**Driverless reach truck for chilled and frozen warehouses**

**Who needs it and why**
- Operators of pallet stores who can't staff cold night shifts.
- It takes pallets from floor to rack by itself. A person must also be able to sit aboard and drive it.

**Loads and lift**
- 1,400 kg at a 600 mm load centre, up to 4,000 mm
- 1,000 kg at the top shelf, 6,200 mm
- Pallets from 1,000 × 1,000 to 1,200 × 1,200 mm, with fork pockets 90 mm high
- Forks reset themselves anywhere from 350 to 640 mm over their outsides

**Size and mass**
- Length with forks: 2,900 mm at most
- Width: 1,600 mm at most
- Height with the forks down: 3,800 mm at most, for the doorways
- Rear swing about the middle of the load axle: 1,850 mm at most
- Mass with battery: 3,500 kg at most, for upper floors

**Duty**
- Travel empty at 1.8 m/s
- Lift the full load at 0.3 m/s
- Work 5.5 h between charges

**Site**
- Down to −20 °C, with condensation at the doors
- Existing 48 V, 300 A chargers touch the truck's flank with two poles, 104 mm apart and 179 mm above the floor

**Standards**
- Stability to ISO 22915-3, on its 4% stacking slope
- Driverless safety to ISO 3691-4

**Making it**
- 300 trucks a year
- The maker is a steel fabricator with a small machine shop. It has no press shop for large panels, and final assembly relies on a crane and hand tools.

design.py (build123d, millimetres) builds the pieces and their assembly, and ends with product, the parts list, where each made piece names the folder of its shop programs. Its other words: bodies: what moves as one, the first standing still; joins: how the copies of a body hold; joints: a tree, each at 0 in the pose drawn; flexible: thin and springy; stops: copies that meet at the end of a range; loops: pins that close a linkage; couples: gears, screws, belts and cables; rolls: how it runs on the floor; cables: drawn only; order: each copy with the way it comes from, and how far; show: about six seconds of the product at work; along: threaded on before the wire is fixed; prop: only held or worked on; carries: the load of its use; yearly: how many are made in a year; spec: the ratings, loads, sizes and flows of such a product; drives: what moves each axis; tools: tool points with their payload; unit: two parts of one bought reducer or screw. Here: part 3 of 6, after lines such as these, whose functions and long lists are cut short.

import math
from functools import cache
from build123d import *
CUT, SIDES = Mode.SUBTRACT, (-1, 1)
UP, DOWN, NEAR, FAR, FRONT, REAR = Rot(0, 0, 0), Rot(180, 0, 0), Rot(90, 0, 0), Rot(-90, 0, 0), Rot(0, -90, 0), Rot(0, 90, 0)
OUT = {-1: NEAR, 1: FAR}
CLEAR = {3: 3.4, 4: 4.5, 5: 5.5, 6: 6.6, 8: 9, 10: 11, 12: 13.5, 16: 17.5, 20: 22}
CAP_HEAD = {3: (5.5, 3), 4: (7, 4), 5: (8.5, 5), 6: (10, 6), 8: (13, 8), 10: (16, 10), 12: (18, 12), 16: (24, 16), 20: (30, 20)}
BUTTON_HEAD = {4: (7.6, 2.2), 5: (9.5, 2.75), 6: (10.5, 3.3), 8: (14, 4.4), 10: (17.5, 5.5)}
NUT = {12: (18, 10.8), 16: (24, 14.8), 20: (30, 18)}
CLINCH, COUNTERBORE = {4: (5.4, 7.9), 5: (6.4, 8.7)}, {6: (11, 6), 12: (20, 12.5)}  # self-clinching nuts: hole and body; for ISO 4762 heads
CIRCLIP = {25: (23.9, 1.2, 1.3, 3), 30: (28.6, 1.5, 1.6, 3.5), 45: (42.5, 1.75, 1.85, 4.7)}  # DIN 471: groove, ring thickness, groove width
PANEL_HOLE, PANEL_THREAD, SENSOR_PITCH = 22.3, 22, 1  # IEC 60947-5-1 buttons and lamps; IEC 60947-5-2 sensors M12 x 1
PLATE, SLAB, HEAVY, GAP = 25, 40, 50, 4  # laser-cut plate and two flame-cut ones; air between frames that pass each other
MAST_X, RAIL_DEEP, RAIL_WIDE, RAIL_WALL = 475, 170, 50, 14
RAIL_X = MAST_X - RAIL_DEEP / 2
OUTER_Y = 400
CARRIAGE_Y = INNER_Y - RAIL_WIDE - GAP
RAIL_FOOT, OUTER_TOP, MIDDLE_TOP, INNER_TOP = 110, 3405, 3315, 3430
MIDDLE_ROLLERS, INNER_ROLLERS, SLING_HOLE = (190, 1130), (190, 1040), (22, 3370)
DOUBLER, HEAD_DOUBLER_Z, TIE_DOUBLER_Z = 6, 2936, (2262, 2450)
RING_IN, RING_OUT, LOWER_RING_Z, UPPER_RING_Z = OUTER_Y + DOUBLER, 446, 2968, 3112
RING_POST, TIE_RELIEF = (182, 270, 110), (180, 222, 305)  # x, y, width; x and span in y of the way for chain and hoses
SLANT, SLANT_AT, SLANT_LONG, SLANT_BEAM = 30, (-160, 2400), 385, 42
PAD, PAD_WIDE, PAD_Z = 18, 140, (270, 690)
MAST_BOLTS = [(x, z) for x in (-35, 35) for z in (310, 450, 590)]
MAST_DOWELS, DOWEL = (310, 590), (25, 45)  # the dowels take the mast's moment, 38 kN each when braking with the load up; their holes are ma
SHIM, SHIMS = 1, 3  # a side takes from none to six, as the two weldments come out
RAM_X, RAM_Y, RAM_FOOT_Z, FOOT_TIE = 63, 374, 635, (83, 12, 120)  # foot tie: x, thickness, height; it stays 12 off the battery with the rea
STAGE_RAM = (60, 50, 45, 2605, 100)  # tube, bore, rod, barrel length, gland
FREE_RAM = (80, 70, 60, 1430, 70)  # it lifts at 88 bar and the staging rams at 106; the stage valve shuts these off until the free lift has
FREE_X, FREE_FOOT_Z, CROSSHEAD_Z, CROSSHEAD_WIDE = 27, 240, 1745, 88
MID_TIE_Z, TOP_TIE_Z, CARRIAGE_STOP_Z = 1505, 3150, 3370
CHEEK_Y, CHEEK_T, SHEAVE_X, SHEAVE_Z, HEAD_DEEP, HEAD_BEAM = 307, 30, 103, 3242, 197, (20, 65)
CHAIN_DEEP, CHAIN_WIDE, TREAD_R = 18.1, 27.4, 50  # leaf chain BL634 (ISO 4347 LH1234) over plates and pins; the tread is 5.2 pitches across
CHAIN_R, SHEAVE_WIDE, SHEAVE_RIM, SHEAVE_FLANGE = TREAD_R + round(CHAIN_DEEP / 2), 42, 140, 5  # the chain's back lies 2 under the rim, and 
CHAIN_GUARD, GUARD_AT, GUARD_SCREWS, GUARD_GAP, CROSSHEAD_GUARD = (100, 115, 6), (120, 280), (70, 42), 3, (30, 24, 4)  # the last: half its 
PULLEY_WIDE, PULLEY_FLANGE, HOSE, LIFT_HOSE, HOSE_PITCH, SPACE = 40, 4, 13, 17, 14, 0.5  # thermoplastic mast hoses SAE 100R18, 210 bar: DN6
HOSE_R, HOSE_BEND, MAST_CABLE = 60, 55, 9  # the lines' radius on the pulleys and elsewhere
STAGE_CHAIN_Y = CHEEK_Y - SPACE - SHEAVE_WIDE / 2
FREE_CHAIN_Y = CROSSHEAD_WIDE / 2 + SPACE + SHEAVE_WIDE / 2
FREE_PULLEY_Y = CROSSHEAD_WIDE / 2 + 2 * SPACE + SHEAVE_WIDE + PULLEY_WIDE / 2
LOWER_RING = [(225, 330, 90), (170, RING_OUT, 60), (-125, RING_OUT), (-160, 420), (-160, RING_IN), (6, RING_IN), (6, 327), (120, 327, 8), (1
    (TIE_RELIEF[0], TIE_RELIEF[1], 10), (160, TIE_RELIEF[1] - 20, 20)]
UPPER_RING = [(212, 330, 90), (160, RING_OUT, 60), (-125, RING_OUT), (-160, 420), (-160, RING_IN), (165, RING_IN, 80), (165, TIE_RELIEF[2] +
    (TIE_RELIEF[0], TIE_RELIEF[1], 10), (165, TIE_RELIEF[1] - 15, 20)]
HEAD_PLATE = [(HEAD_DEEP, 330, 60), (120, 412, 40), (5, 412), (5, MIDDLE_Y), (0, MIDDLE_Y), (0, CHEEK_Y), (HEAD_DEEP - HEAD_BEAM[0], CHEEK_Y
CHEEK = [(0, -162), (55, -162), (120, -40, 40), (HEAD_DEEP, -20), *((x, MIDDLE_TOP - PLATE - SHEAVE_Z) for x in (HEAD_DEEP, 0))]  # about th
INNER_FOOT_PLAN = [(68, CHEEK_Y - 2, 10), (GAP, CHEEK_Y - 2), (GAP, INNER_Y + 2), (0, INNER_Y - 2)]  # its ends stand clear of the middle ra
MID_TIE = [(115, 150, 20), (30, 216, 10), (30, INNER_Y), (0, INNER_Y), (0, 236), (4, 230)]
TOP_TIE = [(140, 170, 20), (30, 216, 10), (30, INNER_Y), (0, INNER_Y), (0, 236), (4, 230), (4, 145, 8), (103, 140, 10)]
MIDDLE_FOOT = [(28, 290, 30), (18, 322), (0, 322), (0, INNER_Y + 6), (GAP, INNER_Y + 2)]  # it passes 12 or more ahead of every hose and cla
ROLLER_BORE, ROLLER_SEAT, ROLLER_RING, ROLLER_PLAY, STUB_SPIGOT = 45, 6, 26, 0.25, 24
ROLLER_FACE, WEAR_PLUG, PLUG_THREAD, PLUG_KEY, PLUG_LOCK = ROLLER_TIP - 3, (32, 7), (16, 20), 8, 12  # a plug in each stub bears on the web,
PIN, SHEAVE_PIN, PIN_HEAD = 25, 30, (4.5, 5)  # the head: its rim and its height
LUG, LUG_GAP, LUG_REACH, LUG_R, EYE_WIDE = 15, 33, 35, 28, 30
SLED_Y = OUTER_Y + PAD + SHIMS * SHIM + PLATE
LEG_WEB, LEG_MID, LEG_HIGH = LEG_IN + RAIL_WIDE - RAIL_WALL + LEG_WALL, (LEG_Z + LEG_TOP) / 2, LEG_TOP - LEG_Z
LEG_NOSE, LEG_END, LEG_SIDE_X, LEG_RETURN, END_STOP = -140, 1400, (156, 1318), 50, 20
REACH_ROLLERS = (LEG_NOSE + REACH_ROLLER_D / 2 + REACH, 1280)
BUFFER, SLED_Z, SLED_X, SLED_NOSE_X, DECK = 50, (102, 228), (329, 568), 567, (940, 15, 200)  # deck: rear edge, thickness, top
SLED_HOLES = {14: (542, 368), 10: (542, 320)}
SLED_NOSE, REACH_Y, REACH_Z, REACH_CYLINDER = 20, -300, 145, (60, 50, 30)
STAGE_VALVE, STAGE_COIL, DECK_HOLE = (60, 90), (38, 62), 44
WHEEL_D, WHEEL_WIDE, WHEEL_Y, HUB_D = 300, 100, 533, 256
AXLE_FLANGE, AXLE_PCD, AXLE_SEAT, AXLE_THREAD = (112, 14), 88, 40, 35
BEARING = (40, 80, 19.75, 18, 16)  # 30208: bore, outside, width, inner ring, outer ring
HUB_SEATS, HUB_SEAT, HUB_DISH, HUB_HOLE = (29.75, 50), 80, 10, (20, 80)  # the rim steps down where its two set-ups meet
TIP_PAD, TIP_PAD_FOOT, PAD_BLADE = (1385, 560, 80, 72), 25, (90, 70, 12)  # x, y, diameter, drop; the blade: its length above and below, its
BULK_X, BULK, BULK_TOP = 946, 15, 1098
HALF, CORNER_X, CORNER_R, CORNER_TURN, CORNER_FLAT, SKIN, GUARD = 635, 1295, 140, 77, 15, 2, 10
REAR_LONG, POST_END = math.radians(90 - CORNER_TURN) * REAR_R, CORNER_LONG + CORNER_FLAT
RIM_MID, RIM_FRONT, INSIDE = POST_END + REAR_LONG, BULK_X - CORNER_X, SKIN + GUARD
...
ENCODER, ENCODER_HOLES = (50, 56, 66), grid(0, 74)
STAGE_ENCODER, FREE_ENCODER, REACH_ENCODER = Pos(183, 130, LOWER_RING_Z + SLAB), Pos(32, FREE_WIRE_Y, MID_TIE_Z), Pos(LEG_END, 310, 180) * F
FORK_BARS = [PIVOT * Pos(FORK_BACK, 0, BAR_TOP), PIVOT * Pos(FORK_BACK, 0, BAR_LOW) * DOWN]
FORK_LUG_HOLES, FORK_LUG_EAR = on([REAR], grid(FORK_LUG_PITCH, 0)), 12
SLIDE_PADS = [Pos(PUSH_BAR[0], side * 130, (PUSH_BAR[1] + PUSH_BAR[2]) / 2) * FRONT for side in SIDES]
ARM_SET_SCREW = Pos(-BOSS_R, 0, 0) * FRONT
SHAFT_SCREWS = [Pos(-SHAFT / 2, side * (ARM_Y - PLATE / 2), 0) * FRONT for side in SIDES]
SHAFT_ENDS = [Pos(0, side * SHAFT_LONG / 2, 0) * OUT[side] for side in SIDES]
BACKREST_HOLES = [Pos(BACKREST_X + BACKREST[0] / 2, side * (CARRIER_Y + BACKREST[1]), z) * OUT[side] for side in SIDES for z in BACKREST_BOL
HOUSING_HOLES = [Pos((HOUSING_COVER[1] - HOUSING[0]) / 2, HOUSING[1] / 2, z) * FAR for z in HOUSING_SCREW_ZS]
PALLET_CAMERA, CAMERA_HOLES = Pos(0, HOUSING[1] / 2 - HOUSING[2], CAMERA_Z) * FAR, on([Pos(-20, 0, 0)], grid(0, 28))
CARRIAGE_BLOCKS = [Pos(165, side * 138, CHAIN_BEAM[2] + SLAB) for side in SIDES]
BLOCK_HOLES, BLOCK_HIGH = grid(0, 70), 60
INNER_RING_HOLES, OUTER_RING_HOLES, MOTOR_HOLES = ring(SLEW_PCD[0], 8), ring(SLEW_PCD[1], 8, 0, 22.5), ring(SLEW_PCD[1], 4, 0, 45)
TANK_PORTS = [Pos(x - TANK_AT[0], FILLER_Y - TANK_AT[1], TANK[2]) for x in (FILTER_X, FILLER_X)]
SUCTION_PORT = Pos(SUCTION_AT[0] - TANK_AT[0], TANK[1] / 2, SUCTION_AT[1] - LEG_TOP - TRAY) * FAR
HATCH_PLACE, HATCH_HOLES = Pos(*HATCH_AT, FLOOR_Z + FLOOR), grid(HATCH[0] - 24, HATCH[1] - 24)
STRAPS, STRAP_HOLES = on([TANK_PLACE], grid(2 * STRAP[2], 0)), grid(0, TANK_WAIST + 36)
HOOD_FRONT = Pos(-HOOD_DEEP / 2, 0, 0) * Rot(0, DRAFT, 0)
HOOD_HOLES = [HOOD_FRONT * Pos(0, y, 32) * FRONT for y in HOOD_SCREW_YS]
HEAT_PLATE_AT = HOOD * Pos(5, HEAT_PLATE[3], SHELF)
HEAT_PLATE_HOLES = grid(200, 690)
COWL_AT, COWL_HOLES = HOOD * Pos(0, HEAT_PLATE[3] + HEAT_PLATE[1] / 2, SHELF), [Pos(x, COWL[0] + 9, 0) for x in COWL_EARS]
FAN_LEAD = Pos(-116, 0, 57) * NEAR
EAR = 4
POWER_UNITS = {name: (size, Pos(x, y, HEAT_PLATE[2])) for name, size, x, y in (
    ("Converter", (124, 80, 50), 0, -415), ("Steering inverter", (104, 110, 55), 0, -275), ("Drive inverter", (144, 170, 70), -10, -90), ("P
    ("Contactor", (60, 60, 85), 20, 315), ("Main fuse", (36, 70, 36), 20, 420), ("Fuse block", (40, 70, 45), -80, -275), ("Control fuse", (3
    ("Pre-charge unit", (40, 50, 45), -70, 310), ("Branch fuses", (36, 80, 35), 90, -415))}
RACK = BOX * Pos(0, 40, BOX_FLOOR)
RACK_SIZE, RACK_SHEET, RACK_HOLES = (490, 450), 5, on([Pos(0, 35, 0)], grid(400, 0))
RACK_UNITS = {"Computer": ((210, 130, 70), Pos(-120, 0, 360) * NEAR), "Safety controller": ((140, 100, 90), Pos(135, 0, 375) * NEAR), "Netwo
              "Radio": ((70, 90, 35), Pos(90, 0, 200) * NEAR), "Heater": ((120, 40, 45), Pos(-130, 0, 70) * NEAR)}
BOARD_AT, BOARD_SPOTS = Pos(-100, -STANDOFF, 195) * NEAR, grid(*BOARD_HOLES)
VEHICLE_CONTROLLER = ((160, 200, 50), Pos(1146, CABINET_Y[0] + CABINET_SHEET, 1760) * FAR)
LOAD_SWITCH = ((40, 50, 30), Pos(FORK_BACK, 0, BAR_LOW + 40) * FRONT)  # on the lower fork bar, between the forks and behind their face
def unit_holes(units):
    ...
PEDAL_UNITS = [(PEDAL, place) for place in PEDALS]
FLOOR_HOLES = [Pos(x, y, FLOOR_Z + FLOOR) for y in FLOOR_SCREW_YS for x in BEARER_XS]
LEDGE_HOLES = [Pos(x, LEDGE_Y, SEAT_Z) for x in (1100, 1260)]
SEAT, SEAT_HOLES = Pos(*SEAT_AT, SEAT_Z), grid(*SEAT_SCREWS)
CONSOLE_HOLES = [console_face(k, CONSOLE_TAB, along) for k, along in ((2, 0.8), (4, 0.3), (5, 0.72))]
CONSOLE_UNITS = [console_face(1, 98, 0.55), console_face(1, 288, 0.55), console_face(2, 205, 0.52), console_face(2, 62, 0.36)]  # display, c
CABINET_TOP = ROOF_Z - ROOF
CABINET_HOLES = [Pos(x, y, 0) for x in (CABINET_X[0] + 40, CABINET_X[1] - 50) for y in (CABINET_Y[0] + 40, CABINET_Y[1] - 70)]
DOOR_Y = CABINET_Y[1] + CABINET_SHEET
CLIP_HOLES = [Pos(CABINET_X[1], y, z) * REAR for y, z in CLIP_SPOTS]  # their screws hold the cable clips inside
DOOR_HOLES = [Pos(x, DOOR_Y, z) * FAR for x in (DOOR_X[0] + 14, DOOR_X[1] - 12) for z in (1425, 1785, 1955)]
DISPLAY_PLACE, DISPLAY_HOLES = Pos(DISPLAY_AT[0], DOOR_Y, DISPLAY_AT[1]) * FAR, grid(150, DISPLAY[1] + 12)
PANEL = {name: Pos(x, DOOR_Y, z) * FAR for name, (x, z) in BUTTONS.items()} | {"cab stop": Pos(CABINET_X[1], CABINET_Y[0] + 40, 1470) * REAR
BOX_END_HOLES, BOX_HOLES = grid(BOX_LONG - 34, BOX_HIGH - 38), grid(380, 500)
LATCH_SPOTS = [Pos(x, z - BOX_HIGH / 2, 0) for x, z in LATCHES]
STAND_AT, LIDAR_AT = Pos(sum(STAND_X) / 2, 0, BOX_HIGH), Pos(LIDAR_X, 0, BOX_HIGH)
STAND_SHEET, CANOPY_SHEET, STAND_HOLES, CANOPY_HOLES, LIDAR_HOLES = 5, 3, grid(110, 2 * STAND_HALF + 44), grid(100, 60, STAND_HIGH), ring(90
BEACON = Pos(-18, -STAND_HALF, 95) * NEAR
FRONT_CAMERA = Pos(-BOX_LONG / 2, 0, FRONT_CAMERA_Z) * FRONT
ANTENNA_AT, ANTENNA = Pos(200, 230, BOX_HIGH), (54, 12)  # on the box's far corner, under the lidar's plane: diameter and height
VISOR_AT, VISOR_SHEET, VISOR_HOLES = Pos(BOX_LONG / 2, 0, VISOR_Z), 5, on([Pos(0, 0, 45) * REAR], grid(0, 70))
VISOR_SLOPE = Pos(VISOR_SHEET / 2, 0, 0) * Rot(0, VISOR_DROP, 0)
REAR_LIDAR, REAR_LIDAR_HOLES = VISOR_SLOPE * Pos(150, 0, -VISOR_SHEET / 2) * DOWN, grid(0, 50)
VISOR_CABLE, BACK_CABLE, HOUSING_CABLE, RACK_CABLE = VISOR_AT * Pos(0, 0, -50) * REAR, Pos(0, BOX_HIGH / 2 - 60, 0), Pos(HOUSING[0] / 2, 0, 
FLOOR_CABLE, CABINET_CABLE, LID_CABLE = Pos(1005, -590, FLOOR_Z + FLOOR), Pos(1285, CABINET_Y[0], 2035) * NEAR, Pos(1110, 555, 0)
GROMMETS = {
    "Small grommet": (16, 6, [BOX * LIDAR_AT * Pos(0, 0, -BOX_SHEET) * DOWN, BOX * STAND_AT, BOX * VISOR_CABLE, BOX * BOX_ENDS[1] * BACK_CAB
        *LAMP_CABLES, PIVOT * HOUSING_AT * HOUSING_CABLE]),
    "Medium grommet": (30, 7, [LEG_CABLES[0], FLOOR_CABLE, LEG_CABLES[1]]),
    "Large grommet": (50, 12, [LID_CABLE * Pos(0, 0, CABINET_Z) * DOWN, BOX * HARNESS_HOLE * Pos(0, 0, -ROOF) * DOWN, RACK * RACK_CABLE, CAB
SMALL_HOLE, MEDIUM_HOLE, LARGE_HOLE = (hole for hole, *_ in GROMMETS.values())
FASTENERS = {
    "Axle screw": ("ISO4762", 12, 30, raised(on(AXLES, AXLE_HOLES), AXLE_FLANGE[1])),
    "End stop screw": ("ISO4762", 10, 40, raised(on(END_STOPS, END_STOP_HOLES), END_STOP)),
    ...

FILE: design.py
def make_tip_pad():
    """Stands 18 clear of the floor, under the scanner's plane, and catches the truck if it leans by 2 degrees."""
    with BuildPart() as pad:
        spun([(0, 0), *TIP_PAD_OUTSIDE, (0, TIP_PAD_FOOT)])
    return pad.part


def make_pad_blade():
    """Carries a tip pad, edge-on to the scanner: its shadow is 1.3 degrees, 25 wide at 1100, where a leg has 70.."""
    (top, foot, t), high = PAD_BLADE, TIP_PAD[3] - TIP_PAD_FOOT
    with BuildPart() as blade:
        extrude(Plane.XZ * outline([(-top / 2, 0), (top / 2, 0), (foot / 2, high), (-foot / 2, high)]), t / 2, both=True)
    return blade.part


def make_stub_axle():
    with BuildPart() as axle:
        spun(AXLE)
        holes(AXLE_HOLES, CLEAR[12])
    return axle.part


def make_wheel_hub():
    with BuildPart() as hub:
        spun(HUB)
        holes([Pos(-HUB_HOLE[1], 0, 0)], HUB_HOLE[0])
    return hub.part


# ---- Covers and cab

def cover_holes(side):
    holes([on_rim(s, z, side) for s, z in COVER_SCREWS], CLEAR[5], 10)


def make_near_cover():
    with BuildPart() as cover:
        extrude(Pos(0, 0, COVER_Z) * wall(POST_S, RIM_MID - 1.5, 0, SKIN, -1), COVER_TOP - COVER_Z)
        add(beyond(smooth([(POST_S - 1, NEAR_DIP[0][1] + 6), *NEAR_DIP[1:]], 120), COVER_TOP, -1), mode=CUT)
        with BuildSketch(Plane.XZ.offset(HALF - SKIN)):
            with BuildLine():
                Spline(*NEAR_SWEEP, tangents=((1, 0), (0, -1)))
                Polyline(NEAR_SWEEP[-1], (POST_S, COVER_Z), (RIM_FRONT, COVER_Z), NEAR_SWEEP[0])
            make_face()
        extrude(amount=SKIN)
        cover_holes(-1)
    return cover.part


def make_far_cover():
    with BuildPart() as cover:
        extrude(Pos(0, 0, COVER_Z) * wall(RIM_FRONT, RIM_MID - 1.5, 0, SKIN), COVER_TOP + 10 - COVER_Z)
        add(beyond(smooth(FAR_SWEEP), COVER_TOP), mode=CUT)
        with Locations(on_rim(RIM_MID, COVER_Z, 1)):
            brick(-5, 11, -14, 14, -10, 10, mode=CUT)  # for the scanner's cable
        cover_holes(1)
    return cover.part


@cache
def hood_form(inset):
    """The hood's outer body, or with an inset the tool that it is drawn over."""
    lean, low, high = math.tan(math.radians(DRAFT)), HOOD_LOW - inset, HOOD_HIGH - inset
    wide, deep = (lambda z: HOOD_HALF - inset - z * lean), (lambda z: HOOD_DEEP / 2 - inset - z * lean)
    foot, crest = (y + inset / 4 for y in HOOD_SLOPE)
    with BuildPart() as form:
        with BuildSketch(Plane.YZ):
            with BuildLine():
                Polyline((foot, low), (-wide(low), low), (-wide(-20), -20), (wide(-20), -20), (wide(high), high), (crest, high))
                Spline((crest, high), (foot, low), tangents=((-1, 0), (-1, 0)))
            make_face()
        extrude(amount=HOOD_DEEP, both=True)
        extrude(Plane.XZ * outline([(-deep(-20), -20), (deep(-20), -20), (deep(300), 300), (-deep(300), 300)]), 2 * HOOD_HALF, both=True, mode=Mode.INTERSECT)
        fillet([e for e in form.edges() if e.center().Z > 0 and not (abs(e.center().X) < 20 and abs(e.center().Y) < HOOD_SLOPE[1] + 1)], HOOD_EDGE - inset)
    return form.part


def make_hood():
    with BuildPart() as hood:
        add(hood_form(0))
        add(hood_form(SHELL), mode=CUT)
        split(bisect_by=Plane.XY.offset(TRIM))
        with BuildSketch(Plane.YZ.offset(-HOOD_DEEP / 2)):
            with Locations(HOOD_OVAL[:2]):
                SlotOverall(*HOOD_OVAL[2:])
            for y, z, long in HOOD_LOUVRES:
                with Locations((y, z)):
                    SlotOverall(long, VENT[1])
        extrude(amount=30, mode=CUT)
        with BuildSketch(Plane.XZ.offset(-HOOD_HALF)):
            with Locations(HOOD_VENTS), GridLocations(*HOOD_VENT_PITCH, 2, 2):
                SlotOverall(*HOOD_VENT)
        extrude(amount=15, mode=CUT)
        y0, y1, high = HOOD_NOTCH  # for the motor cables
        extrude(Plane.YZ.offset(HOOD_DEEP / 2 - 15) * outline([(y0, -5), (y1, -5), (y1, high, 15), (y0, high, 15)]), 20, mode=CUT)
        holes(HOOD_HOLES, CLEAR[6], 10)  # with room for the plastic to shrink in the cold
    return hood.part


@cache
def console_form(inset):
    with BuildPart() as form:
        with BuildSketch(Plane.YZ.offset(-20)):
            add(outline(CONSOLE))
            offset(amount=20 * math.tan(math.radians(DRAFT)) - inset)
        extrude(amount=CONSOLE_DEEP + 20 - inset, taper=DRAFT)
        fillet(form.edges().group_by(Axis.X)[-1], 14 - inset)
    return form.part


def make_console():
    with BuildPart() as console:
        add(console_form(0))
        add(console_form(CONSOLE_WALL), mode=CUT)
        split(bisect_by=Plane.YZ.offset(TRIM))
        holes(CONSOLE_UNITS, PANEL_HOLE, 10)
        holes(CONSOLE_HOLES, CLEAR[6], 10)
        holes([console_face(-1, 40)], 20, 10)  # for the harness
    return console.part


def make_floor_plate():
    home = Pos(-CORNER_X, 0, -FLOOR_Z)
    with BuildPart() as floor:
        with BuildSketch():
            add(plan(INSIDE + 1, RIM_FRONT + 1))
            with Locations((0, FLOOR_EDGE)):
                Rectangle(2 * HALF, 2 * HALF, align=(Align.CENTER, Align.MIN), mode=CUT)
            add(wall(POST_END + 3, RIM_MID + 150, SKIN + 0.5, 42, -1))  # the step
            with Locations(((FILTER_X + FILLER_X) / 2 - CORNER_X, FILLER_Y)):
                RectangleRounded(*OIL_OPENING, mode=CUT)  # over filler and filter
        extrude(amount=FLOOR)
        holes(on([home], FLOOR_HOLES), CLEAR[5])
        holes(on([home], unit_holes(PEDAL_UNITS) + on([HATCH_PLACE], HATCH_HOLES)), 5)
        holes([home * FLOOR_CABLE], MEDIUM_HOLE)
    return floor.part


def make_floor_hatch():
    """Carries the ribbed mat, and comes off to check the oil and change its filter."""
    with BuildPart() as hatch:
        with BuildSketch():
            RectangleRounded(*HATCH[:2], 10)
        extrude(amount=HATCH[2])
        holes(HATCH_HOLES, CLEAR[5])
    return hatch.part


def make_seat_base():
    """Covers the motors and carries the seat."""
    t, foot, rear = SEAT_BASE, FLOOR_Z + FLOOR + SEAT_BASE / 2, SEAT_BASE_X
    with BuildPart() as base:
        extrude(Plane.YZ.offset(BULK_X + 2) * strip([(FLOOR_EDGE - 48, foot), (FLOOR_EDGE + t / 2, foot), (FLOOR_EDGE + t / 2, SEAT_Z - t / 2),
            (HALF - INSIDE - 3, SEAT_Z - t / 2)], t, t), rear - 3 * t - BULK_X - 2)
        extrude(Plane.XZ.offset(-FLOOR_EDGE - 3 * t) * strip([(rear - 5 * t, SEAT_Z - t / 2), (rear - t / 2, SEAT_Z - t / 2), (rear - t / 2, foot + 4)], t, t), -(420 - FLOOR_EDGE - 3 * t))
        with BuildSketch(Plane.XY.offset(SEAT_Z)):
            Polygon((1300, HALF), (rear, 465), (rear, HALF), align=None)
            add(outline([(BULK_X, 430), (1075, 430, 15), (1075, HALF), (BULK_X, HALF)]))  # for the cables
        extrude(amount=-t, mode=CUT)
        holes(FLOOR_HOLES[2:] + LEDGE_HOLES, CLEAR[5], 10)
        holes(on([SEAT], SEAT_HOLES), CLEAR[8], 10)
    return base.part


def heat_plate_section():
    """Corners of the extrusion: a base on top, and fins that stand on the shelf."""
    half, (high, t, pitch) = HEAT_PLATE[0] / 2, FINS
    walls = [-half + t, *(x + side * t / 2 for x in range(round(pitch - half), round(half), pitch) for side in SIDES), half - t]
    channels = [corner for a, b in zip(walls[::2], walls[1::2]) for corner in ((a, 0), (a, high), (b, high), (b, 0))]
    return [(-half, 0), *channels, (half, 0), (half, HEAT_PLATE[2]), (-half, HEAT_PLATE[2])]


def make_heat_plate():
    """With the shelf its fins make 23 ducts under all the inverters. The fan draws 70 m3/h through them: 17 W/K, so that 400 W raise it by 24 K.."""
    with BuildPart() as plate:
        extrude(Plane.XZ * outline(heat_plate_section()), HEAT_PLATE[1] / 2, both=True)
        holes(HEAT_PLATE_HOLES, CLEAR[5])
        holes(unit_holes(POWER_UNITS.values()), 5)
    return plate.part


def cowl_form(inset):
    """The cowl's outside, or its inside at one wall's inset; open to the fan's lip in front, and below."""
    (long, back, top), high, k = COWL, HEAT_PLATE[2], math.tan(math.radians(COWL_DRAFT))
    rear = (HOOD.inverse() * HEAT_PLATE_AT).position.X + HEAT_PLATE[0] / 2 + 2 * COWL_WALL - inset
    lip = [(HOOD_FRONT * Pos(SHELL + SHELF + 0.5, 0, z + SHELF)).position.X for z in (0, top - inset)]
    with BuildPart() as form:
        extrude(Plane.XZ * outline([(lip[0], 0), (rear, 0), (rear - k * high, high - inset, 4 - inset), (back - inset, high - inset, 8 + inset), (back - inset - k * (top - high), top - inset, 14 - inset), (lip[1], top - inset)]), -long)
        extrude(Plane.YZ * outline([(inset, 0), (long - inset, 0), (long - inset - k * top, top), (inset + k * top, top)]), HOOD_DEEP, both=True, mode=Mode.INTERSECT)
    return form.part


def cowl_openings():
    """What the mould's core forms: the inside, the mouth toward the fins, and the room for the bend of the shelf's lip."""
    front, rear = ((HOOD.inverse() * HEAT_PLATE_AT).position.X + side * HEAT_PLATE[0] / 2 for side in SIDES)
    lip, k = cowl_form(0).bounding_box().min.X, math.tan(math.radians(DRAFT)) * FINS[0]
    with BuildPart() as room:
        add(cowl_form(COWL_WALL))
        extrude(Plane.XZ * outline([(front, 0), (rear, 0), (rear - k, FINS[0]), (front + k, FINS[0])]), -2 * COWL_WALL)
        extrude(Plane.XZ * outline([(lip, 0), (lip + 7, 0), (lip, 7)]), -COWL[0])
    return room.part & cowl_form(0)


def make_cowl():
    """Leads the air from the fins to the fan, which blows it out of the hood's oval. Fresh air comes in by the vents and louvres, and passes over the units.."""
    with BuildPart() as cowl:
        add(cowl_form(0))
        add(cowl_openings(), mode=CUT)
        with Locations(*COWL_HOLES):
            brick(-10, 10, -10, 8, 0, EAR)
        holes(COWL_HOLES, CLEAR[5])
        holes([FAN_LEAD], 6, 3 * COWL_WALL)
    return cowl.part


@cache
def tank_form(inset):
    """Two waists leave room for the straps."""
    x, y, waist, half = TANK[0] / 2 - inset, TANK[1] / 2 - inset, TANK_WAIST / 2 - inset, STRAP[0] / 2 + 10 + inset
    notches = [corner for at in (STRAP[2], -STRAP[2]) for corner in ((at + half, y, 14 - inset), (at + half, waist, 8 + inset), (at - half, waist, 8 + inset), (at - half, y, 14 - inset))]
    with BuildPart() as form:
        extrude(Pos(0, 0, inset) * outline(both_sides([(x, y, 30 - inset), *notches, (-x, y, 30 - inset)])), TANK[2] - 2 * inset)
        fillet(form.edges().filter_by(Plane.XY), TANK_EDGE - inset)
    return form.part


def make_tank():
    with BuildPart() as tank:
        add(tank_form(0))
        add(tank_form(TANK_WALL), mode=CUT)
        holes(TANK_PORTS, TANK_HOLE, 2 * TANK_WALL)
        holes([SUCTION_PORT], SUCTION_HOLE, 2 * TANK_WALL)
    return tank.part


def make_tank_strap():
    wide, t, _ = STRAP
    y, z = (TANK_WAIST + t) / 2, TANK[2] + t / 2
    with BuildPart() as strap:
        extrude(Plane.YZ * strip([(-y - 28, t / 2), (-y, t / 2), (-y, z), (y, z), (y, t / 2), (y + 28, t / 2)], t, t), wide / 2, both=True)
        holes(STRAP_HOLES, CLEAR[5], 5)
    return strap.part


def make_cabinet():
    (x0, x1), (y0, y1), t = CABINET_X, CABINET_Y, CABINET_SHEET
    with BuildPart() as shell:
        extrude(Plane.XY.offset(CABINET_Z) * strip([(x0 + 32, y1 - t / 2), (x0 + t / 2, y1 - t / 2), (x0 + t / 2, y0 + t / 2), (x1, y0 + t / 2)], t, t), CABINET_TOP - CABINET_Z)
        with BuildSketch(Plane.YZ.offset(x0)):
            with Locations(((y0 + y1) / 2, 1700)), GridLocations(0, 30, 1, 17):
                SlotOverall(70, 10)
        extrude(amount=t, mode=CUT)
        holes(DOOR_HOLES + unit_holes([VEHICLE_CONTROLLER]), CLINCH[5][0], 8)
        holes([CABINET_CABLE], LARGE_HOLE, 5)
    return shell.part


def make_cabinet_end():
    (_, x1), (y0, y1), t = CABINET_X, CABINET_Y, CABINET_SHEET
    with BuildPart() as end:
        extrude(Plane.XY.offset(CABINET_Z) * strip([(x1 - t / 2, y0 + t), (x1 - t / 2, y1 - 40), (x1 - 55, y1 - t / 2), (DOOR_X[1] - 28, y1 - t / 2)], t, t), CABINET_TOP - CABINET_Z)
        holes([PANEL["cab stop"]], PANEL_HOLE, 5)
        holes(CLIP_HOLES, 4, 5)
        holes(DOOR_HOLES, CLINCH[5][0], 8)
    return end.part


def make_cabinet_lid():
    (x0, x1), (y0, y1), t = CABINET_X, CABINET_Y, CABINET_SHEET
    with BuildPart() as lid:
        extrude(outline([(x0 + t, y0 + t, 5), (x1 - t, y0 + t, 5), (x1 - t, y1 - 43), (x1 - 58, y1 - t), (x0 + t, y1 - t, 5)]), CABINET_LID)
        holes(CABINET_HOLES, 6)
        holes([LID_CABLE], LARGE_HOLE)
    return lid.part


def insert_plan(name, grow):
    _, (wide, high), r = DOOR_INSERTS[name]
    with BuildSketch() as flat:
        RectangleRounded(wide + 2 * grow, high + 2 * grow, r + grow) if r else Circle(wide / 2 + grow)
    return flat.sketch

def make_cabinet_door():
    with BuildPart() as door:
        with BuildSketch(Plane.XZ.offset(-DOOR_Y)):
            with Locations((sum(DOOR_X) / 2, sum(DOOR_Z) / 2)):
                RectangleRounded(DOOR_X[1] - DOOR_X[0], DOOR_Z[1] - DOOR_Z[0], 8)
            with Locations(DISPLAY_AT):
                Rectangle(*DISPLAY[2:], mode=CUT)
            with Locations(*BUTTONS.values()):
                Circle(PANEL_HOLE / 2, mode=CUT)
            for name, (spot, *_) in DOOR_INSERTS.items():
                add(Pos(*spot) * insert_plan(name, 0), mode=CUT)
        extrude(amount=CABINET_SHEET)
        holes(DOOR_HOLES, CLEAR[5])
        holes(on([DISPLAY_PLACE], DISPLAY_HOLES), CLINCH[4][0])
    return door.part


def make_box_shell():
    x, z = (BOX_LONG - BOX_SHEET) / 2, BOX_HIGH - BOX_SHEET / 2
    with BuildPart() as shell:
        extrude(Plane.XZ * strip([(-x, 0), (-x, z), (BOX_LONG / 2, z)], BOX_SHEET, BOX_SHEET), BOX_WIDE / 2, both=True)
        holes(on([STAND_AT], STAND_HOLES), CLINCH[5][0], 5)
        holes(on([LIDAR_AT], LIDAR_HOLES), CLEAR[6], 5)
        holes([LIDAR_AT, STAND_AT], SMALL_HOLE, 5)
        holes([FRONT_CAMERA, ANTENNA_AT], PANEL_HOLE, 5)
    return shell.part


def make_box_end():
    with BuildPart() as end:
        brick(BOX_LONG / 2 - BOX_SHEET, BOX_LONG / 2, -BOX_WIDE / 2, BOX_WIDE / 2, 0, BOX_HIGH - BOX_SHEET)
        holes(on([VISOR_AT], VISOR_HOLES), CLINCH[5][0])
        holes([VISOR_CABLE], SMALL_HOLE)
    return end.part


def make_box_floor():
    with BuildPart() as floor:
        Box(BOX_LONG - 2 * BOX_SHEET, BOX_WIDE - 2 * BOX_FRAME, BOX_FLOOR, align=(Align.CENTER, Align.CENTER, Align.MIN))
        holes(BOX_HOLES, 6)
        holes(on([BOX.inverse() * RACK], RACK_HOLES), 5)
        holes([HARNESS_HOLE], LARGE_HOLE)
    return floor.part


def box_side(shrink, opening, hole):
    with BuildSketch() as flat:
        RectangleRounded(BOX_LONG - 2 * shrink, BOX_HIGH - 2 * shrink, 4)
        if opening:
            RectangleRounded(*BOX_OPENING, mode=CUT)
        with Locations(*BOX_END_HOLES):
            Circle(hole / 2, mode=CUT)
    return flat.sketch


def make_box_frame():
    with BuildPart() as frame:
        extrude(box_side(BOX_SHEET, True, 5), -BOX_FRAME)
    return frame.part


def make_box_gasket():
    with BuildPart() as gasket:
        extrude(box_side(1, True, SPACER[1]), FOAM)
    return gasket.part


def make_box_door():
    with BuildPart() as door:
        extrude(box_side(1, False, CLEAR[5]), BOX_DOOR)
        holes(LATCH_SPOTS, PANEL_HOLE)
    return door.part


def make_box_back():
    with BuildPart() as back:
        extrude(box_side(1, False, CLEAR[5]), BOX_DOOR)
        holes([BACK_CABLE], SMALL_HOLE)
    return back.part


def make_rack():
    """The mounting plate in the control box.."""
    t = RACK_SHEET
    with BuildPart() as rack:
        extrude(Plane.YZ * strip([(t / 2, RACK_SIZE[1]), (t / 2, t / 2), (55, t / 2)], t, t), RACK_SIZE[0] / 2, both=True)
        holes(RACK_HOLES, CLEAR[5], t)
        holes(unit_holes(RACK_UNITS.values()), 5, t)
        holes(on([BOARD_AT], BOARD_SPOTS), 3, 20)
        holes([RACK_CABLE], LARGE_HOLE, t)
    return rack.part


def make_interface_board():
    """Stop relays, lamp drivers and their CAN node.."""
    with BuildPart() as board:
        with BuildSketch():
            RectangleRounded(*BOARD[:2], 3)
            with Locations(*BOARD_SPOTS):
                Circle(1.6, mode=CUT)
        extrude(amount=BOARD[2])
    return board.part


def make_lidar_stand():
    t, y, z = STAND_SHEET, STAND_HALF - STAND_SHEET / 2, STAND_HIGH - STAND_SHEET / 2
    with BuildPart() as stand:
        extrude(Plane.YZ * strip([(-y - 38, t / 2), (-y, t / 2), (-y, z), (-15, z)], t, t), (STAND_X[1] - STAND_X[0]) / 2, both=True)
        holes(STAND_HOLES, CLEAR[5], 10)
        holes(CANOPY_HOLES, 5, 10)
        holes([BEACON], PANEL_HOLE, 10)
    return stand.part


def make_canopy():
    """Keeps drips off the navigation lidar."""
    t = CANOPY_SHEET
    with BuildPart() as canopy:
        extrude(Plane.YZ.offset(CANOPY_X[0] - sum(STAND_X) / 2) * strip([(-75, -22), (-75, t / 2), (75, t / 2), (75, -22)], t, t), CANOPY_X[1] - CANOPY_X[0])
        holes(CANOPY_HOLES, CLEAR[5], 2 * STAND_HIGH)
    return canopy.part


def make_visor():
    t, tip = VISOR_SHEET, (VISOR_SLOPE * Pos(VISOR_LONG, 0, 0)).position
    with BuildPart() as visor:
        extrude(Plane.XZ * strip([(t / 2, 65), (t / 2, 0), (tip.X, tip.Z)], t, t), 55, both=True)
        holes(VISOR_HOLES + on([REAR_LIDAR], REAR_LIDAR_HOLES), CLEAR[5], 8)
    return visor.part


# ---- Steering gears

def make_ring_gear():
    """Both faces are ground flat after hardening: the slewing ring sits on one and the gearbox on the other."""
    with BuildPart() as gear:
        extrude(involute(RING_TEETH), GEAR_WIDE, dir=(0, 0, 1))
        Hole(GEAR_BORE / 2)
        holes(INNER_RING_HOLES, CLEAR[10])
        holes([Pos(0, 160, 0)], 12)  # the zero switch sees this hole
    return gear.part


def make_pinion():
    with BuildPart() as pinion:
        extrude(involute(PINION_TEETH), PINION_WIDE, dir=(0, 0, 1))
        Hole(PINION_BORE / 2)
        brick(0, PINION_BORE / 2 + KEY[3], -KEY[0] / 2, KEY[0] / 2, 0, PINION_WIDE, mode=CUT)  # DIN 6885
    return pinion.part


# ---- Reach carriage

def sled_side(side):
    (x0, x1), (z0, z1), tail = SLED_X, SLED_Z, LEG_END - BUFFER
    with BuildPart() as plate:
        extrude(Plane.XZ * outline([(x0, z0, 20), (tail, z0, 6), (tail, z1, 6), (x1, z1, 16), (x1, RAM_FOOT_Z, 4), (x0, RAM_FOOT_Z, 10)]), PLATE / 2, both=True)
        holes([Pos(x, 0, LEG_MID) * FAR for x in REACH_ROLLERS], STUB_SPIGOT)
        holes([Pos(RAIL_X, 0, z) * FAR for z in MAST_DOWELS], DOWEL[0])
        with Locations(*[Pos(RAIL_X + x, side * PLATE / 2, z) * OUT[side] for x, z in MAST_BOLTS]):
            CounterBoreHole(CLEAR[12] / 2, COUNTERBORE[12][0] / 2, COUNTERBORE[12][1])
        for d, (x, z) in SLED_HOLES.items():
            holes([Pos(x, 0, z) * FAR], d)
    return plate.part


def make_near_sled_side():
    return sled_side(-1)


def make_far_sled_side():
    return sled_side(1)


def make_sled_nose():
    with BuildPart() as plate:
        brick(0, SLED_NOSE, PLATE - SLED_Y, SLED_Y - PLATE, 0, DECK[2] - SLED_Z[0])
    return plate.part


def make_sled_deck():
    home = Pos(-SLED_NOSE_X - SLED_NOSE, 0, -DECK[2])
    with BuildPart() as deck:
        with BuildSketch():
            Rectangle(DECK[0] - SLED_NOSE_X - SLED_NOSE, 2 * (SLED_Y - PLATE), align=(Align.MIN, Align.CENTER))
        extrude(amount=-DECK[1])
        holes(on([home * CLAMPS[1]], CLAMP_HOLES) + on([home * STAGE_VALVE_AT], STAGE_VALVE_HOLES), 6)
        holes([home * STAGE_VALVE_AT], DECK_HOLE)
    return deck.part


def make_roller_stub():
    """Tapped right through for its wear plug.."""
    with BuildPart() as stub:
        spun([*STUB, *STUB_BORE, (PLUG_THREAD[0] / 2, STUB[0][1])])
    return stub.part


def make_wear_plug():
    """Takes the side load on the rail's greased web, 11 N/mm2 at 8.3 kN. A key sets its play from behind, through the stub, and a set screw locks it.."""
    with BuildPart() as plug:
        spun([(0, PLUG[0][1]), *PLUG, (0, WEAR_PLUG[1])])
        prism(PLUG_KEY, PLUG[0][1], WEAR_PLUG[1], CUT)
    return plug.part


def make_cylinder_pin():
    with BuildPart() as pin:
        spun(pin_profile(PIN, CYLINDER_GRIP))
    return pin.part



def rail(top, spots, d):
    with BuildPart() as profile:
        extrude(channel(RAIL_DEEP, RAIL_WIDE, RAIL_WALL), top - RAIL_FOOT)
        holes([Pos(0, 0, z - RAIL_FOOT) * FAR for z in spots], d)
    return profile.part


def make_outer_rail():
    return rail(OUTER_TOP, SLING_HOLE[1:], SLING_HOLE[0])


def make_middle_rail():
    return rail(MIDDLE_TOP, MIDDLE_ROLLERS, STUB_SPIGOT)


def make_inner_rail():
    with BuildPart() as profile:
        add(rail(INNER_TOP, INNER_ROLLERS, STUB_SPIGOT))
        holes([Pos(0, 0, CARRIAGE_STOP_Z - RAIL_FOOT) * FAR], 12)  # a screw's head keeps the carriage in the rail
    return profile.part


def make_head_doubler():
    with BuildPart() as plate:
        Box(RAIL_DEEP - 14, DOUBLER, OUTER_TOP - HEAD_DOUBLER_Z - 6, align=(Align.CENTER, Align.CENTER, Align.MIN))
        holes([Pos(0, 0, SLING_HOLE[1] - HEAD_DOUBLER_Z) * FAR], SLING_HOLE[0])
    return plate.part


def make_tie_doubler():
    with BuildPart() as plate:
        Box(RAIL_DEEP - 14, DOUBLER, TIE_DOUBLER_Z[1] - TIE_DOUBLER_Z[0], align=(Align.CENTER, Align.CENTER, Align.MIN))
    return plate.part


def make_mast_pad():
    """Welded to an outer rail; the reach carriage is screwed to it."""
    with BuildPart() as pad:
        with BuildSketch(Plane.XZ):
            with Locations((0, PAD_Z[1])):
                Circle(PAD_WIDE / 2)
                Rectangle(PAD_WIDE, PAD_Z[1] - PAD_Z[0], align=(Align.CENTER, Align.MAX))
            with Locations(*MAST_BOLTS):
                Circle(12 / 2, mode=CUT)
            with Locations(*[(0, z) for z in MAST_DOWELS]):
                Circle(DOWEL[0] / 2, mode=CUT)
        extrude(amount=PAD / 2, both=True)
    return pad.part


def make_mast_shim():
    """A pack of these fills the room that is left when the mast is lowered between the sled's sides.."""
    with BuildPart() as shim:
        with BuildSketch(Plane.XZ):
            with Locations((0, sum(MAST_DOWELS) / 2)):
                RectangleRounded(PAD_WIDE - 10, MAST_DOWELS[1] - MAST_DOWELS[0] + 70, 5)
            with Locations(*MAST_BOLTS):
                Circle(CLEAR[12] / 2, mode=CUT)
            with Locations(*[(0, z) for z in MAST_DOWELS]):
                Circle(DOWEL[0] / 2 + 1, mode=CUT)
        extrude(amount=SHIM / 2, both=True)
    return shim.part


def make_ram_foot():
    """Rests on the reach carriage, and carries a staging ram."""
    with BuildPart() as foot:
        brick(-RAM_X, FOOT_TIE[0] + FOOT_TIE[1] - RAM_X, -24, SLED_Y - RAM_Y, 0, PLATE)
        Hole(CLEAR[20] / 2)
    return foot.part


def make_foot_tie():
    with BuildPart() as tie:
        brick(0, FOOT_TIE[1], -OUTER_Y - 15, OUTER_Y + 15, -FOOT_TIE[2], 0)
    return tie.part


def make_slanted_tie():
    inner = SLANT_LONG - SLANT_BEAM
    with BuildPart() as tie:
        extrude(outline(both_sides([(SLANT_LONG, 330, 80), (SLANT_LONG - 60, RING_OUT, 50), (45, RING_OUT), (0, 420), (0, RING_IN), (inner - 30, RING_IN, 20), (inner, 320, 40)])), SLAB)
    return tie.part


def make_lower_tie():
    with BuildPart() as tie:
        extrude(outline(both_sides(LOWER_RING)), SLAB)
        holes([Pos(RAM_X, side * RAM_Y, 0) for side in SIDES], STAGE_RAM[0] + 3)
        holes([Pos(SHEAVE_X + CHAIN_R, side * STAGE_CHAIN_Y, 0) for side in SIDES], CLEAR[16])
        blind_threads(on([Pos(0, 0, -LOWER_RING_Z) * STAGE_ENCODER], ENCODER_HOLES), 5, 12)
        blind_threads(on(on([Pos(0, 0, -LOWER_RING_Z)], HEAD_CLAMPS), HEAD_CLAMP_HOLES), 6, 14)
    return tie.part


def make_upper_tie():
    encoder = Pos(0, 0, -UPPER_RING_Z) * STAGE_ENCODER
    with BuildPart() as tie:
        extrude(outline(both_sides(UPPER_RING)), SLAB)
        holes([encoder, *on([encoder], ENCODER_HOLES)], 16)  # for the draw wire and for a key
    return tie.part


def make_tie_post():
    with BuildPart() as post:
        brick(0, PLATE, -RING_POST[2] / 2, RING_POST[2] / 2, 0, UPPER_RING_Z - LOWER_RING_Z - SLAB)
    return post.part


def make_cheek():
    with BuildPart() as cheek:
        extrude(Plane.XZ * outline([(x - SHEAVE_X, *rest) for x, *rest in CHEEK]), CHEEK_T / 2, both=True)
        holes([FAR], SHEAVE_PIN)
        holes([Pos(x, 0, z) * FAR for x, z in ((-60, 15), (-60, -100))], CLEAR[6])  # it is screwed down through these to be bored
    return cheek.part


def make_head_plate():
    with BuildPart() as plate:
        extrude(outline(both_sides(HEAD_PLATE)), PLATE)
        holes([Pos(RAM_X, side * RAM_Y, 0) for side in SIDES], CLEAR[20])
        blind_threads(on(on([Pos(0, 0, PLATE - MIDDLE_TOP)], CHAIN_GUARDS), CHAIN_GUARD_HOLES), 8, 16)
    return plate.part


def make_chain_guard():
    """Lies close over a sheave and a pulley, so that a slack chain or hose can't leave them.."""
    with BuildPart() as guard:
        with BuildSketch():
            RectangleRounded(*CHAIN_GUARD[:2], 8)
        extrude(amount=CHAIN_GUARD[2])
        holes(CHAIN_GUARD_HOLES, CLEAR[8])
    return guard.part


def make_crosshead_guard():
    """Does the same for the free lift.."""
    half, flap, t = CROSSHEAD_GUARD
    with BuildPart() as guard:
        extrude(Plane.XZ * strip([(-half - flap, t / 2 - flap), (-half - 1, t / 2), (half + 1, t / 2), (half + flap, t / 2 - flap)], t, t), CROSSHEAD_GRIP / 2, both=True)
        holes(CROSSHEAD_HOLES, CLEAR[8])
    return guard.part


def make_head_beam():
    with BuildPart() as beam:
        brick(-HEAD_BEAM[0], 0, -CHEEK_Y, CHEEK_Y, -HEAD_BEAM[1], 0)
    return beam.part


def make_middle_foot():
    with BuildPart() as tie:
        extrude(outline(both_sides(MIDDLE_FOOT)), SLAB)
    return tie.part


def make_inner_foot():
    with BuildPart() as foot:
        with BuildSketch():
            add(outline(both_sides(INNER_FOOT_PLAN)))
            with Locations((FREE_X, 0)):
                Circle(FREE_RAM[0] / 2 + 2)
        extrude(amount=-HEAVY)
        holes([Pos(FREE_X, 0, 0)], CLEAR[20])
        holes([Pos(SHEAVE_X - CHAIN_R, side * STAGE_CHAIN_Y, 0) for side in SIDES], CLEAR[16])
    return foot.part


def make_mid_tie():
    with BuildPart() as tie:
        with BuildSketch():
            add(outline(both_sides(MID_TIE)))
            with Locations((FREE_X, 0)):
                Circle(FREE_RAM[0] / 2 + 13)
                Circle(FREE_RAM[0] / 2 + 1.5, mode=CUT)
            with Locations(*[(FREE_X + HOSE_R + 15, side * FREE_PULLEY_Y) for side in SIDES]):
                RectangleRounded(60, PULLEY_WIDE - 4, 10, mode=CUT)  # the hoses are laid in from behind
        extrude(amount=-HEAVY)
        holes([Pos(FREE_X + CHAIN_R, side * FREE_CHAIN_Y, 0) for side in SIDES], CLEAR[16])
        blind_threads(on([Pos(0, 0, -MID_TIE_Z) * FREE_ENCODER], ENCODER_HOLES), 5, 12)
    return tie.part


def make_top_tie():
    with BuildPart() as tie:
        extrude(outline(both_sides(TOP_TIE)), PLATE)
    return tie.part


def make_stage_pin():
    with BuildPart() as pin:
        spun(pin_profile(SHEAVE_PIN, STAGE_GRIP, CHEEK_T))
    return pin.part


def make_crosshead_pin():
    with BuildPart() as pin:
        spun(pin_profile(SHEAVE_PIN, CROSSHEAD_GRIP))
    return pin.part


def make_sheave():
    with BuildPart() as sheave:
        Cylinder(SHEAVE_RIM / 2, SHEAVE_WIDE)
        Hole(SHEAVE_BORE / 2)
        chamfer(sheave.edges().filter_by(GeomType.CIRCLE), 1)
        spun([(r, z * (SHEAVE_WIDE / 2 - SHEAVE_FLANGE)) for r, z in ((TREAD_R, -1), (SHEAVE_RIM, -1), (SHEAVE_RIM, 1), (TREAD_R, 1))], CUT)
    return sheave.part


def make_hose_pulley():
    with BuildPart() as pulley:
        Cylinder(SHEAVE_RIM / 2, PULLEY_WIDE)
        Hole(SHEAVE_PIN / 2 + 0.1)
        spun([(r, z * (PULLEY_WIDE / 2 - PULLEY_FLANGE)) for r, z in ((GROOVE_R, -1), (SHEAVE_RIM, -1), (SHEAVE_RIM, 1), (GROOVE_R, 1))], CUT)
    return pulley.part


# ---- Fork carriage, tilt frame and carrier

def bossed_plate(points, bore, *tooling):
    """A side plate with a round boss on the tilt shaft; it is screwed down through its tooling holes to be bored."""
    with BuildPart() as plate:
        with BuildSketch(Plane.XZ):
            add(outline(points))
            Circle(BOSS_R)
            Circle(bore / 2, mode=CUT)
            with Locations(*tooling):
                Circle(CLEAR[6] / 2, mode=CUT)
        extrude(amount=PLATE / 2, both=True)
    return plate.part


def make_carriage_side():
    with BuildPart() as plate:
        add(bossed_plate(CARRIAGE_SIDE, BUSH_D, (85, 60), (85, -330)))
        holes([Pos(RAIL_X - PIVOT_X, 0, z) * FAR for z in CARRIAGE_ROLLERS], STUB_SPIGOT)
    return plate.part


def make_top_beam():
    (front, rear, _), (root, inner, outer), end = TOP_BEAM, TOP_BEAM_NOTCH, CARRIAGE_Y - PLATE
    with BuildPart() as beam:
        extrude(outline(both_sides([(rear, inner - 6), (root, inner, 8), (root, outer, 10), (rear, outer + 14), (rear, end), (front, end)])), HEAVY)
    return beam.part


def make_chain_beam():
    front, rear, under = CHAIN_BEAM
    ear = [(rear, FREE_CHAIN_Y - 19, 5), (CHAIN_EAR_X + 25, FREE_CHAIN_Y - 19, 10), (CHAIN_EAR_X + 25, FREE_CHAIN_Y + 22, 10), (rear, FREE_CHAIN_Y + 50, 20)]
    with BuildPart() as beam:
        extrude(outline(both_sides([*ear, (rear, CARRIAGE_Y - PLATE), (front, CARRIAGE_Y - PLATE)])), SLAB)
        holes([Pos(CHAIN_EAR_X, side * FREE_CHAIN_Y, 0) for side in SIDES], CLEAR[16])
        blind_threads(on(on([Pos(0, 0, -under)], CARRIAGE_BLOCKS), BLOCK_HOLES), 6, 14)
    return beam.part


def make_tilt_arm():
    with BuildPart() as arm:
        add(bossed_plate(TILT_ARM, SHAFT, (30, -58), (58, -330)))
        holes([ARM_SET_SCREW], DOG[0], BOSS_R - SHAFT / 2 + 2)
        holes([Pos(SHIFT_AT[0], 0, SHIFT_AT[1]) * FAR], 20)
    return arm.part


def make_push_bar():
    x, z0, z1 = PUSH_BAR
    with BuildPart() as bar:
        brick(x, x + PLATE, PLATE - ARM_Y, ARM_Y - PLATE, z0, z1)
        holes(SLIDE_PADS, SLIDE_PAD[2])
    return bar.part


def make_slide_pad():
    with BuildPart() as pad:
        spun(SLIDE_PAD_PROFILE)
    return pad.part


def make_tilt_shaft():
    """Two dog points hold it in the tilt arms, and a washer on each end keeps the carrier on it."""
    with BuildPart() as shaft:
        Cylinder((SHAFT - SHAFT_PLAY) / 2, SHAFT_LONG)
        chamfer(shaft.edges().filter_by(GeomType.CIRCLE), 2)
        blind_threads(on([NEAR], SHAFT_ENDS), 12, 24)
        with Locations(*on([NEAR], SHAFT_SCREWS)):
            spun([(0, 0), (DOG[1] / 2 + 0.25, 0), (DOG[1] / 2 + 0.25, -DOG[2] - 1), (0, -DOG[2] - 3.7)], CUT)
    return shaft.part


def make_carrier_side():
    with BuildPart() as plate:
        add(bossed_plate(CARRIER_SIDE, BUSH_D, (-8, -75), (-8, -220)))
        holes([Pos(SPREAD_X, 0, z) * FAR for z in SPREAD_Z.values()], CLEAR[12])
        holes([Pos(BACKREST_X + BACKREST[0] / 2, 0, z) * FAR for z in BACKREST_BOLTS], 10)
    return plate.part


def fork_bar(t):
    """ISO 2328 class 2: the front face is x = 0, the lip's edge z = 0. The forks' hooks go in at the gap in the lip."""
    long, high, _ = BAR
    with BuildPart() as bar:
        brick(0, t, -long / 2, long / 2, -high, 0)
        brick(LIP[0], t, -long / 2, long / 2, -LIP[1], 0, mode=CUT)
        brick(0, t, -BAR_NOTCH / 2, BAR_NOTCH / 2, -LIP[1], 0, mode=CUT)
    return bar.part


def make_upper_fork_bar():
    return fork_bar(UPPER_BAR)


def make_lower_fork_bar():
    with BuildPart() as bar:
        add(fork_bar(BAR[2]))
        blind_threads(on([FORK_BARS[1].inverse() * PIVOT], unit_holes([LOAD_SWITCH])), 5, 12)
    return bar.part


def make_shift_lug():
    with BuildPart() as lug:
        extrude(Plane.XZ * outline([(UPPER_BACK - SHIFT_AT[0], -35), (24, -22, 12), (24, 22, 12), (UPPER_BACK - SHIFT_AT[0], 35)]), PLATE / 2, both=True)
        holes([FAR], CLEAR[16])
    return lug.part


def make_carrier_hook():
    """Reaches behind the push bar, so that the carrier can't swing forward.."""
    top, back = BAR_LOW + BAR[1], PUSH_BAR[0] + PLATE + 2
    with BuildPart() as hook:
        extrude(Plane.XZ * outline([(-4, top), (back, top, 2), (back, top - 36), (back + 17, top - 36, 4), (back + 17, top + 20, 10), (-4, top + 20, 4)]), LUG / 2, both=True)
    return hook.part


def make_fork_lug():
    x, ear = SPREAD_X - FORK_BACK, FORK_LUG_PITCH / 2 + 9
    with BuildPart() as lug:
        extrude(Plane.XZ * outline(both_sides([(x + 15, 15, 8), (FORK_LUG_EAR, 16), (FORK_LUG_EAR, ear, 2), (0, ear)])), PLATE / 2, both=True)
        holes([Pos(x, 0, 0) * FAR], CLEAR[12])
        holes(FORK_LUG_HOLES, CLEAR[8])
    return lug.part


def make_backrest():
    deep, t = BACKREST
    low, high, top = CARRIER_Y + t / 2, BACKREST_Y - t / 2, BACKREST_TOP - t / 2
    half = [(low, -338), (low, -210), (high, -105), (high, top - 95), (high - 90, top)]
    with BuildPart() as frame:
        extrude(Plane.YZ.offset(BACKREST_X) * strip([(-y, z) for y, z in half] + half[::-1], t, 2 * t), deep)
        holes(BACKREST_HOLES, CLEAR[10], 2 * t)
    return frame.part


def make_backrest_rail():
    with BuildPart() as bar:
        Box(BACKREST[0], 2 * (BACKREST_Y - BACKREST[1]), BACKREST[1], align=(Align.MIN, Align.CENTER, Align.MIN))
    return bar.part


def make_backrest_bar():
    with BuildPart() as bar:
        Box(*BACKREST_BAR, BACKREST_TOP - BACKREST_RAIL - 2 * BACKREST[1], align=(Align.CENTER, Align.CENTER, Align.MIN))
    return bar.part


def make_mast_shield():
    """Shields the mast's side beside the carrier."""
    with BuildPart() as flag:
        extrude(Plane.XZ * outline(FLAG), DOUBLER)
    return flag.part


def make_camera_housing():
    """A tube, open below, where the camera looks out. Behind the cover a window gives on to the camera's plug."""
    deep, wide, t, z0, z1 = HOUSING
    with BuildPart() as housing:
        with BuildSketch():
            RectangleRounded(deep, wide, 2 * t)
            RectangleRounded(deep - 2 * t, wide - 2 * t, t, mode=CUT)
        extrude(amount=z1 - z0)
        with BuildSketch(Plane.YZ.offset(-deep / 2)):
            with Locations((0, (z1 - z0) / 2)):
                SlotOverall(*HOUSING_WINDOW, rotation=90)
        extrude(amount=t, mode=CUT)
        holes(on([PALLET_CAMERA], CAMERA_HOLES), CLEAR[6], 10)
        holes(HOUSING_HOLES, 4, 10)
        holes([HOUSING_CABLE], SMALL_HOLE, 10)
    return housing.part


def make_housing_cover():
    (deep, wide, _, z0, z1), (t, flange) = HOUSING, HOUSING_COVER
    x, y = -(deep + t) / 2 - 1, (wide + t) / 2
    with BuildPart() as cover:
        extrude(strip([(x, 1 - wide / 2), (x, y), (x + flange, y)], t, t), z1 - z0)
        holes(HOUSING_HOLES, CLEAR[4], 10)
    return cover.part


def make_housing_cap():
    with BuildPart() as cap:
        with BuildSketch():
            RectangleRounded(HOUSING[0] - 2, HOUSING[1] - 2, 2 * HOUSING[2])
        extrude(amount=HOUSING[2])
    return cap.part

# ---- Bought parts and units

def prism(across, z0, z1, mode=Mode.ADD):
    """A hexagon along z."""
    add(Solid.extrude(Face(Wire.make_polygon([spot.position for spot in ring(across / math.cos(math.radians(30)), 6, z0)])), (0, 0, z1 - z0)), mode=mode)


def turned(profile):
    with BuildPart() as part:
        spun(profile)
    return part.part


def sleeve(inside, outside, z0, z1):
    return turned([(inside / 2, z0), (outside / 2, z0), (outside / 2, z1), (inside / 2, z1)])


def eased(profile):
    """The room that a turning part needs."""
    return [(r + 0.05 * (r > 0), z) for r, z in profile]


def fasteners(name):
    standard, m, long, places = FASTENERS[name]
    with BuildPart() as part:
        if standard in ("ISO4032", "ISO7040"):
            across, high = NUT[m]
            prism(across, 0, high)
            if standard == "ISO7040":  # the nylon insert's collar
                spun([(0, high), (0.47 * across, high), (0.4 * across, high + 0.3 * m), (0, high + 0.3 * m)])
            Hole(m / 2)
        elif standard == "CLINCH":
            rod(CLINCH[m][0], -0.9, 0)
            rod(CLINCH[m][1], 0, 2)
            Hole(m / 2)
        else:
            d, high = (CAP_HEAD if standard == "ISO4762" else BUTTON_HEAD)[m]
            crown = [(d / 2, high - m / 10), (d / 2 - m / 10, high)] if standard == "ISO4762" else [(d / 2, high / 5), (0.4 * d, 0.7 * high), (d / 4, high)]
            spun([(0, -long), (m / 2, -long), (m / 2, 0), (d / 2, 0), *crown, (0, high)])
            prism(0.78 * m if standard == "ISO4762" else 0.62 * m, 0.4 * high, high, CUT)
    return copies(part.part, places)


def grommets(name):
    hole, long, places = GROMMETS[name]
    r = hole / 2
    return copies(turned([(r - 2, -long), (r + 0.2, -long), (r + 0.2, 0), (r + 3, 0), (r + 3, 2), (r - 2, 2)]), places)


def circlip(d):
    groove, t, _, wide = CIRCLIP[d]
    return sleeve(groove, groove + 2 * wide, 0, t)


def make_load_tyre():
    return turned([(HUB_D / 2, 0), (WHEEL_D / 2 - 6, 0), (WHEEL_D / 2, 8, 8), (WHEEL_D / 2, WHEEL_WIDE - 8, 8), (WHEEL_D / 2 - 6, WHEEL_WIDE), (HUB_D / 2 - 1, WHEEL_WIDE),
                   (HUB_D / 2 - 1, HUB_SEAT + 1), (HUB_D / 2, HUB_SEAT)])


def make_bearing_cup():
    return turned([(32, 0), (BEARING[1] / 2, 0), (BEARING[1] / 2, BEARING[4]), (36, BEARING[4])])


def make_bearing_cone():
    bore, _, wide, cone, cup = BEARING
    return turned([(bore / 2, wide - cone), (31.98 + (wide - cone) / 4, wide - cone), (35.98, cup), (30, wide), (bore / 2, wide)])


def make_axle_nut():
    with BuildPart() as nut:
        spun([(AXLE_THREAD / 2, 0), (22, 0), (26, 2), (26, 8), (AXLE_THREAD / 2, 8)])
        with Locations(*ring(52, 4)):
            brick(-2, 2, -2.5, 2.5, 0, 8, mode=CUT)
    return nut.part


def make_hub_cap():
    r = HUB_BORE + 0.15
    return turned([(r - 2, -10), (r, -10), (r, 0), (r + 3, 0), (r + 3, 2), (30, 7), (0, 7), (0, 5), (30, 5), (r - 2, 1)])
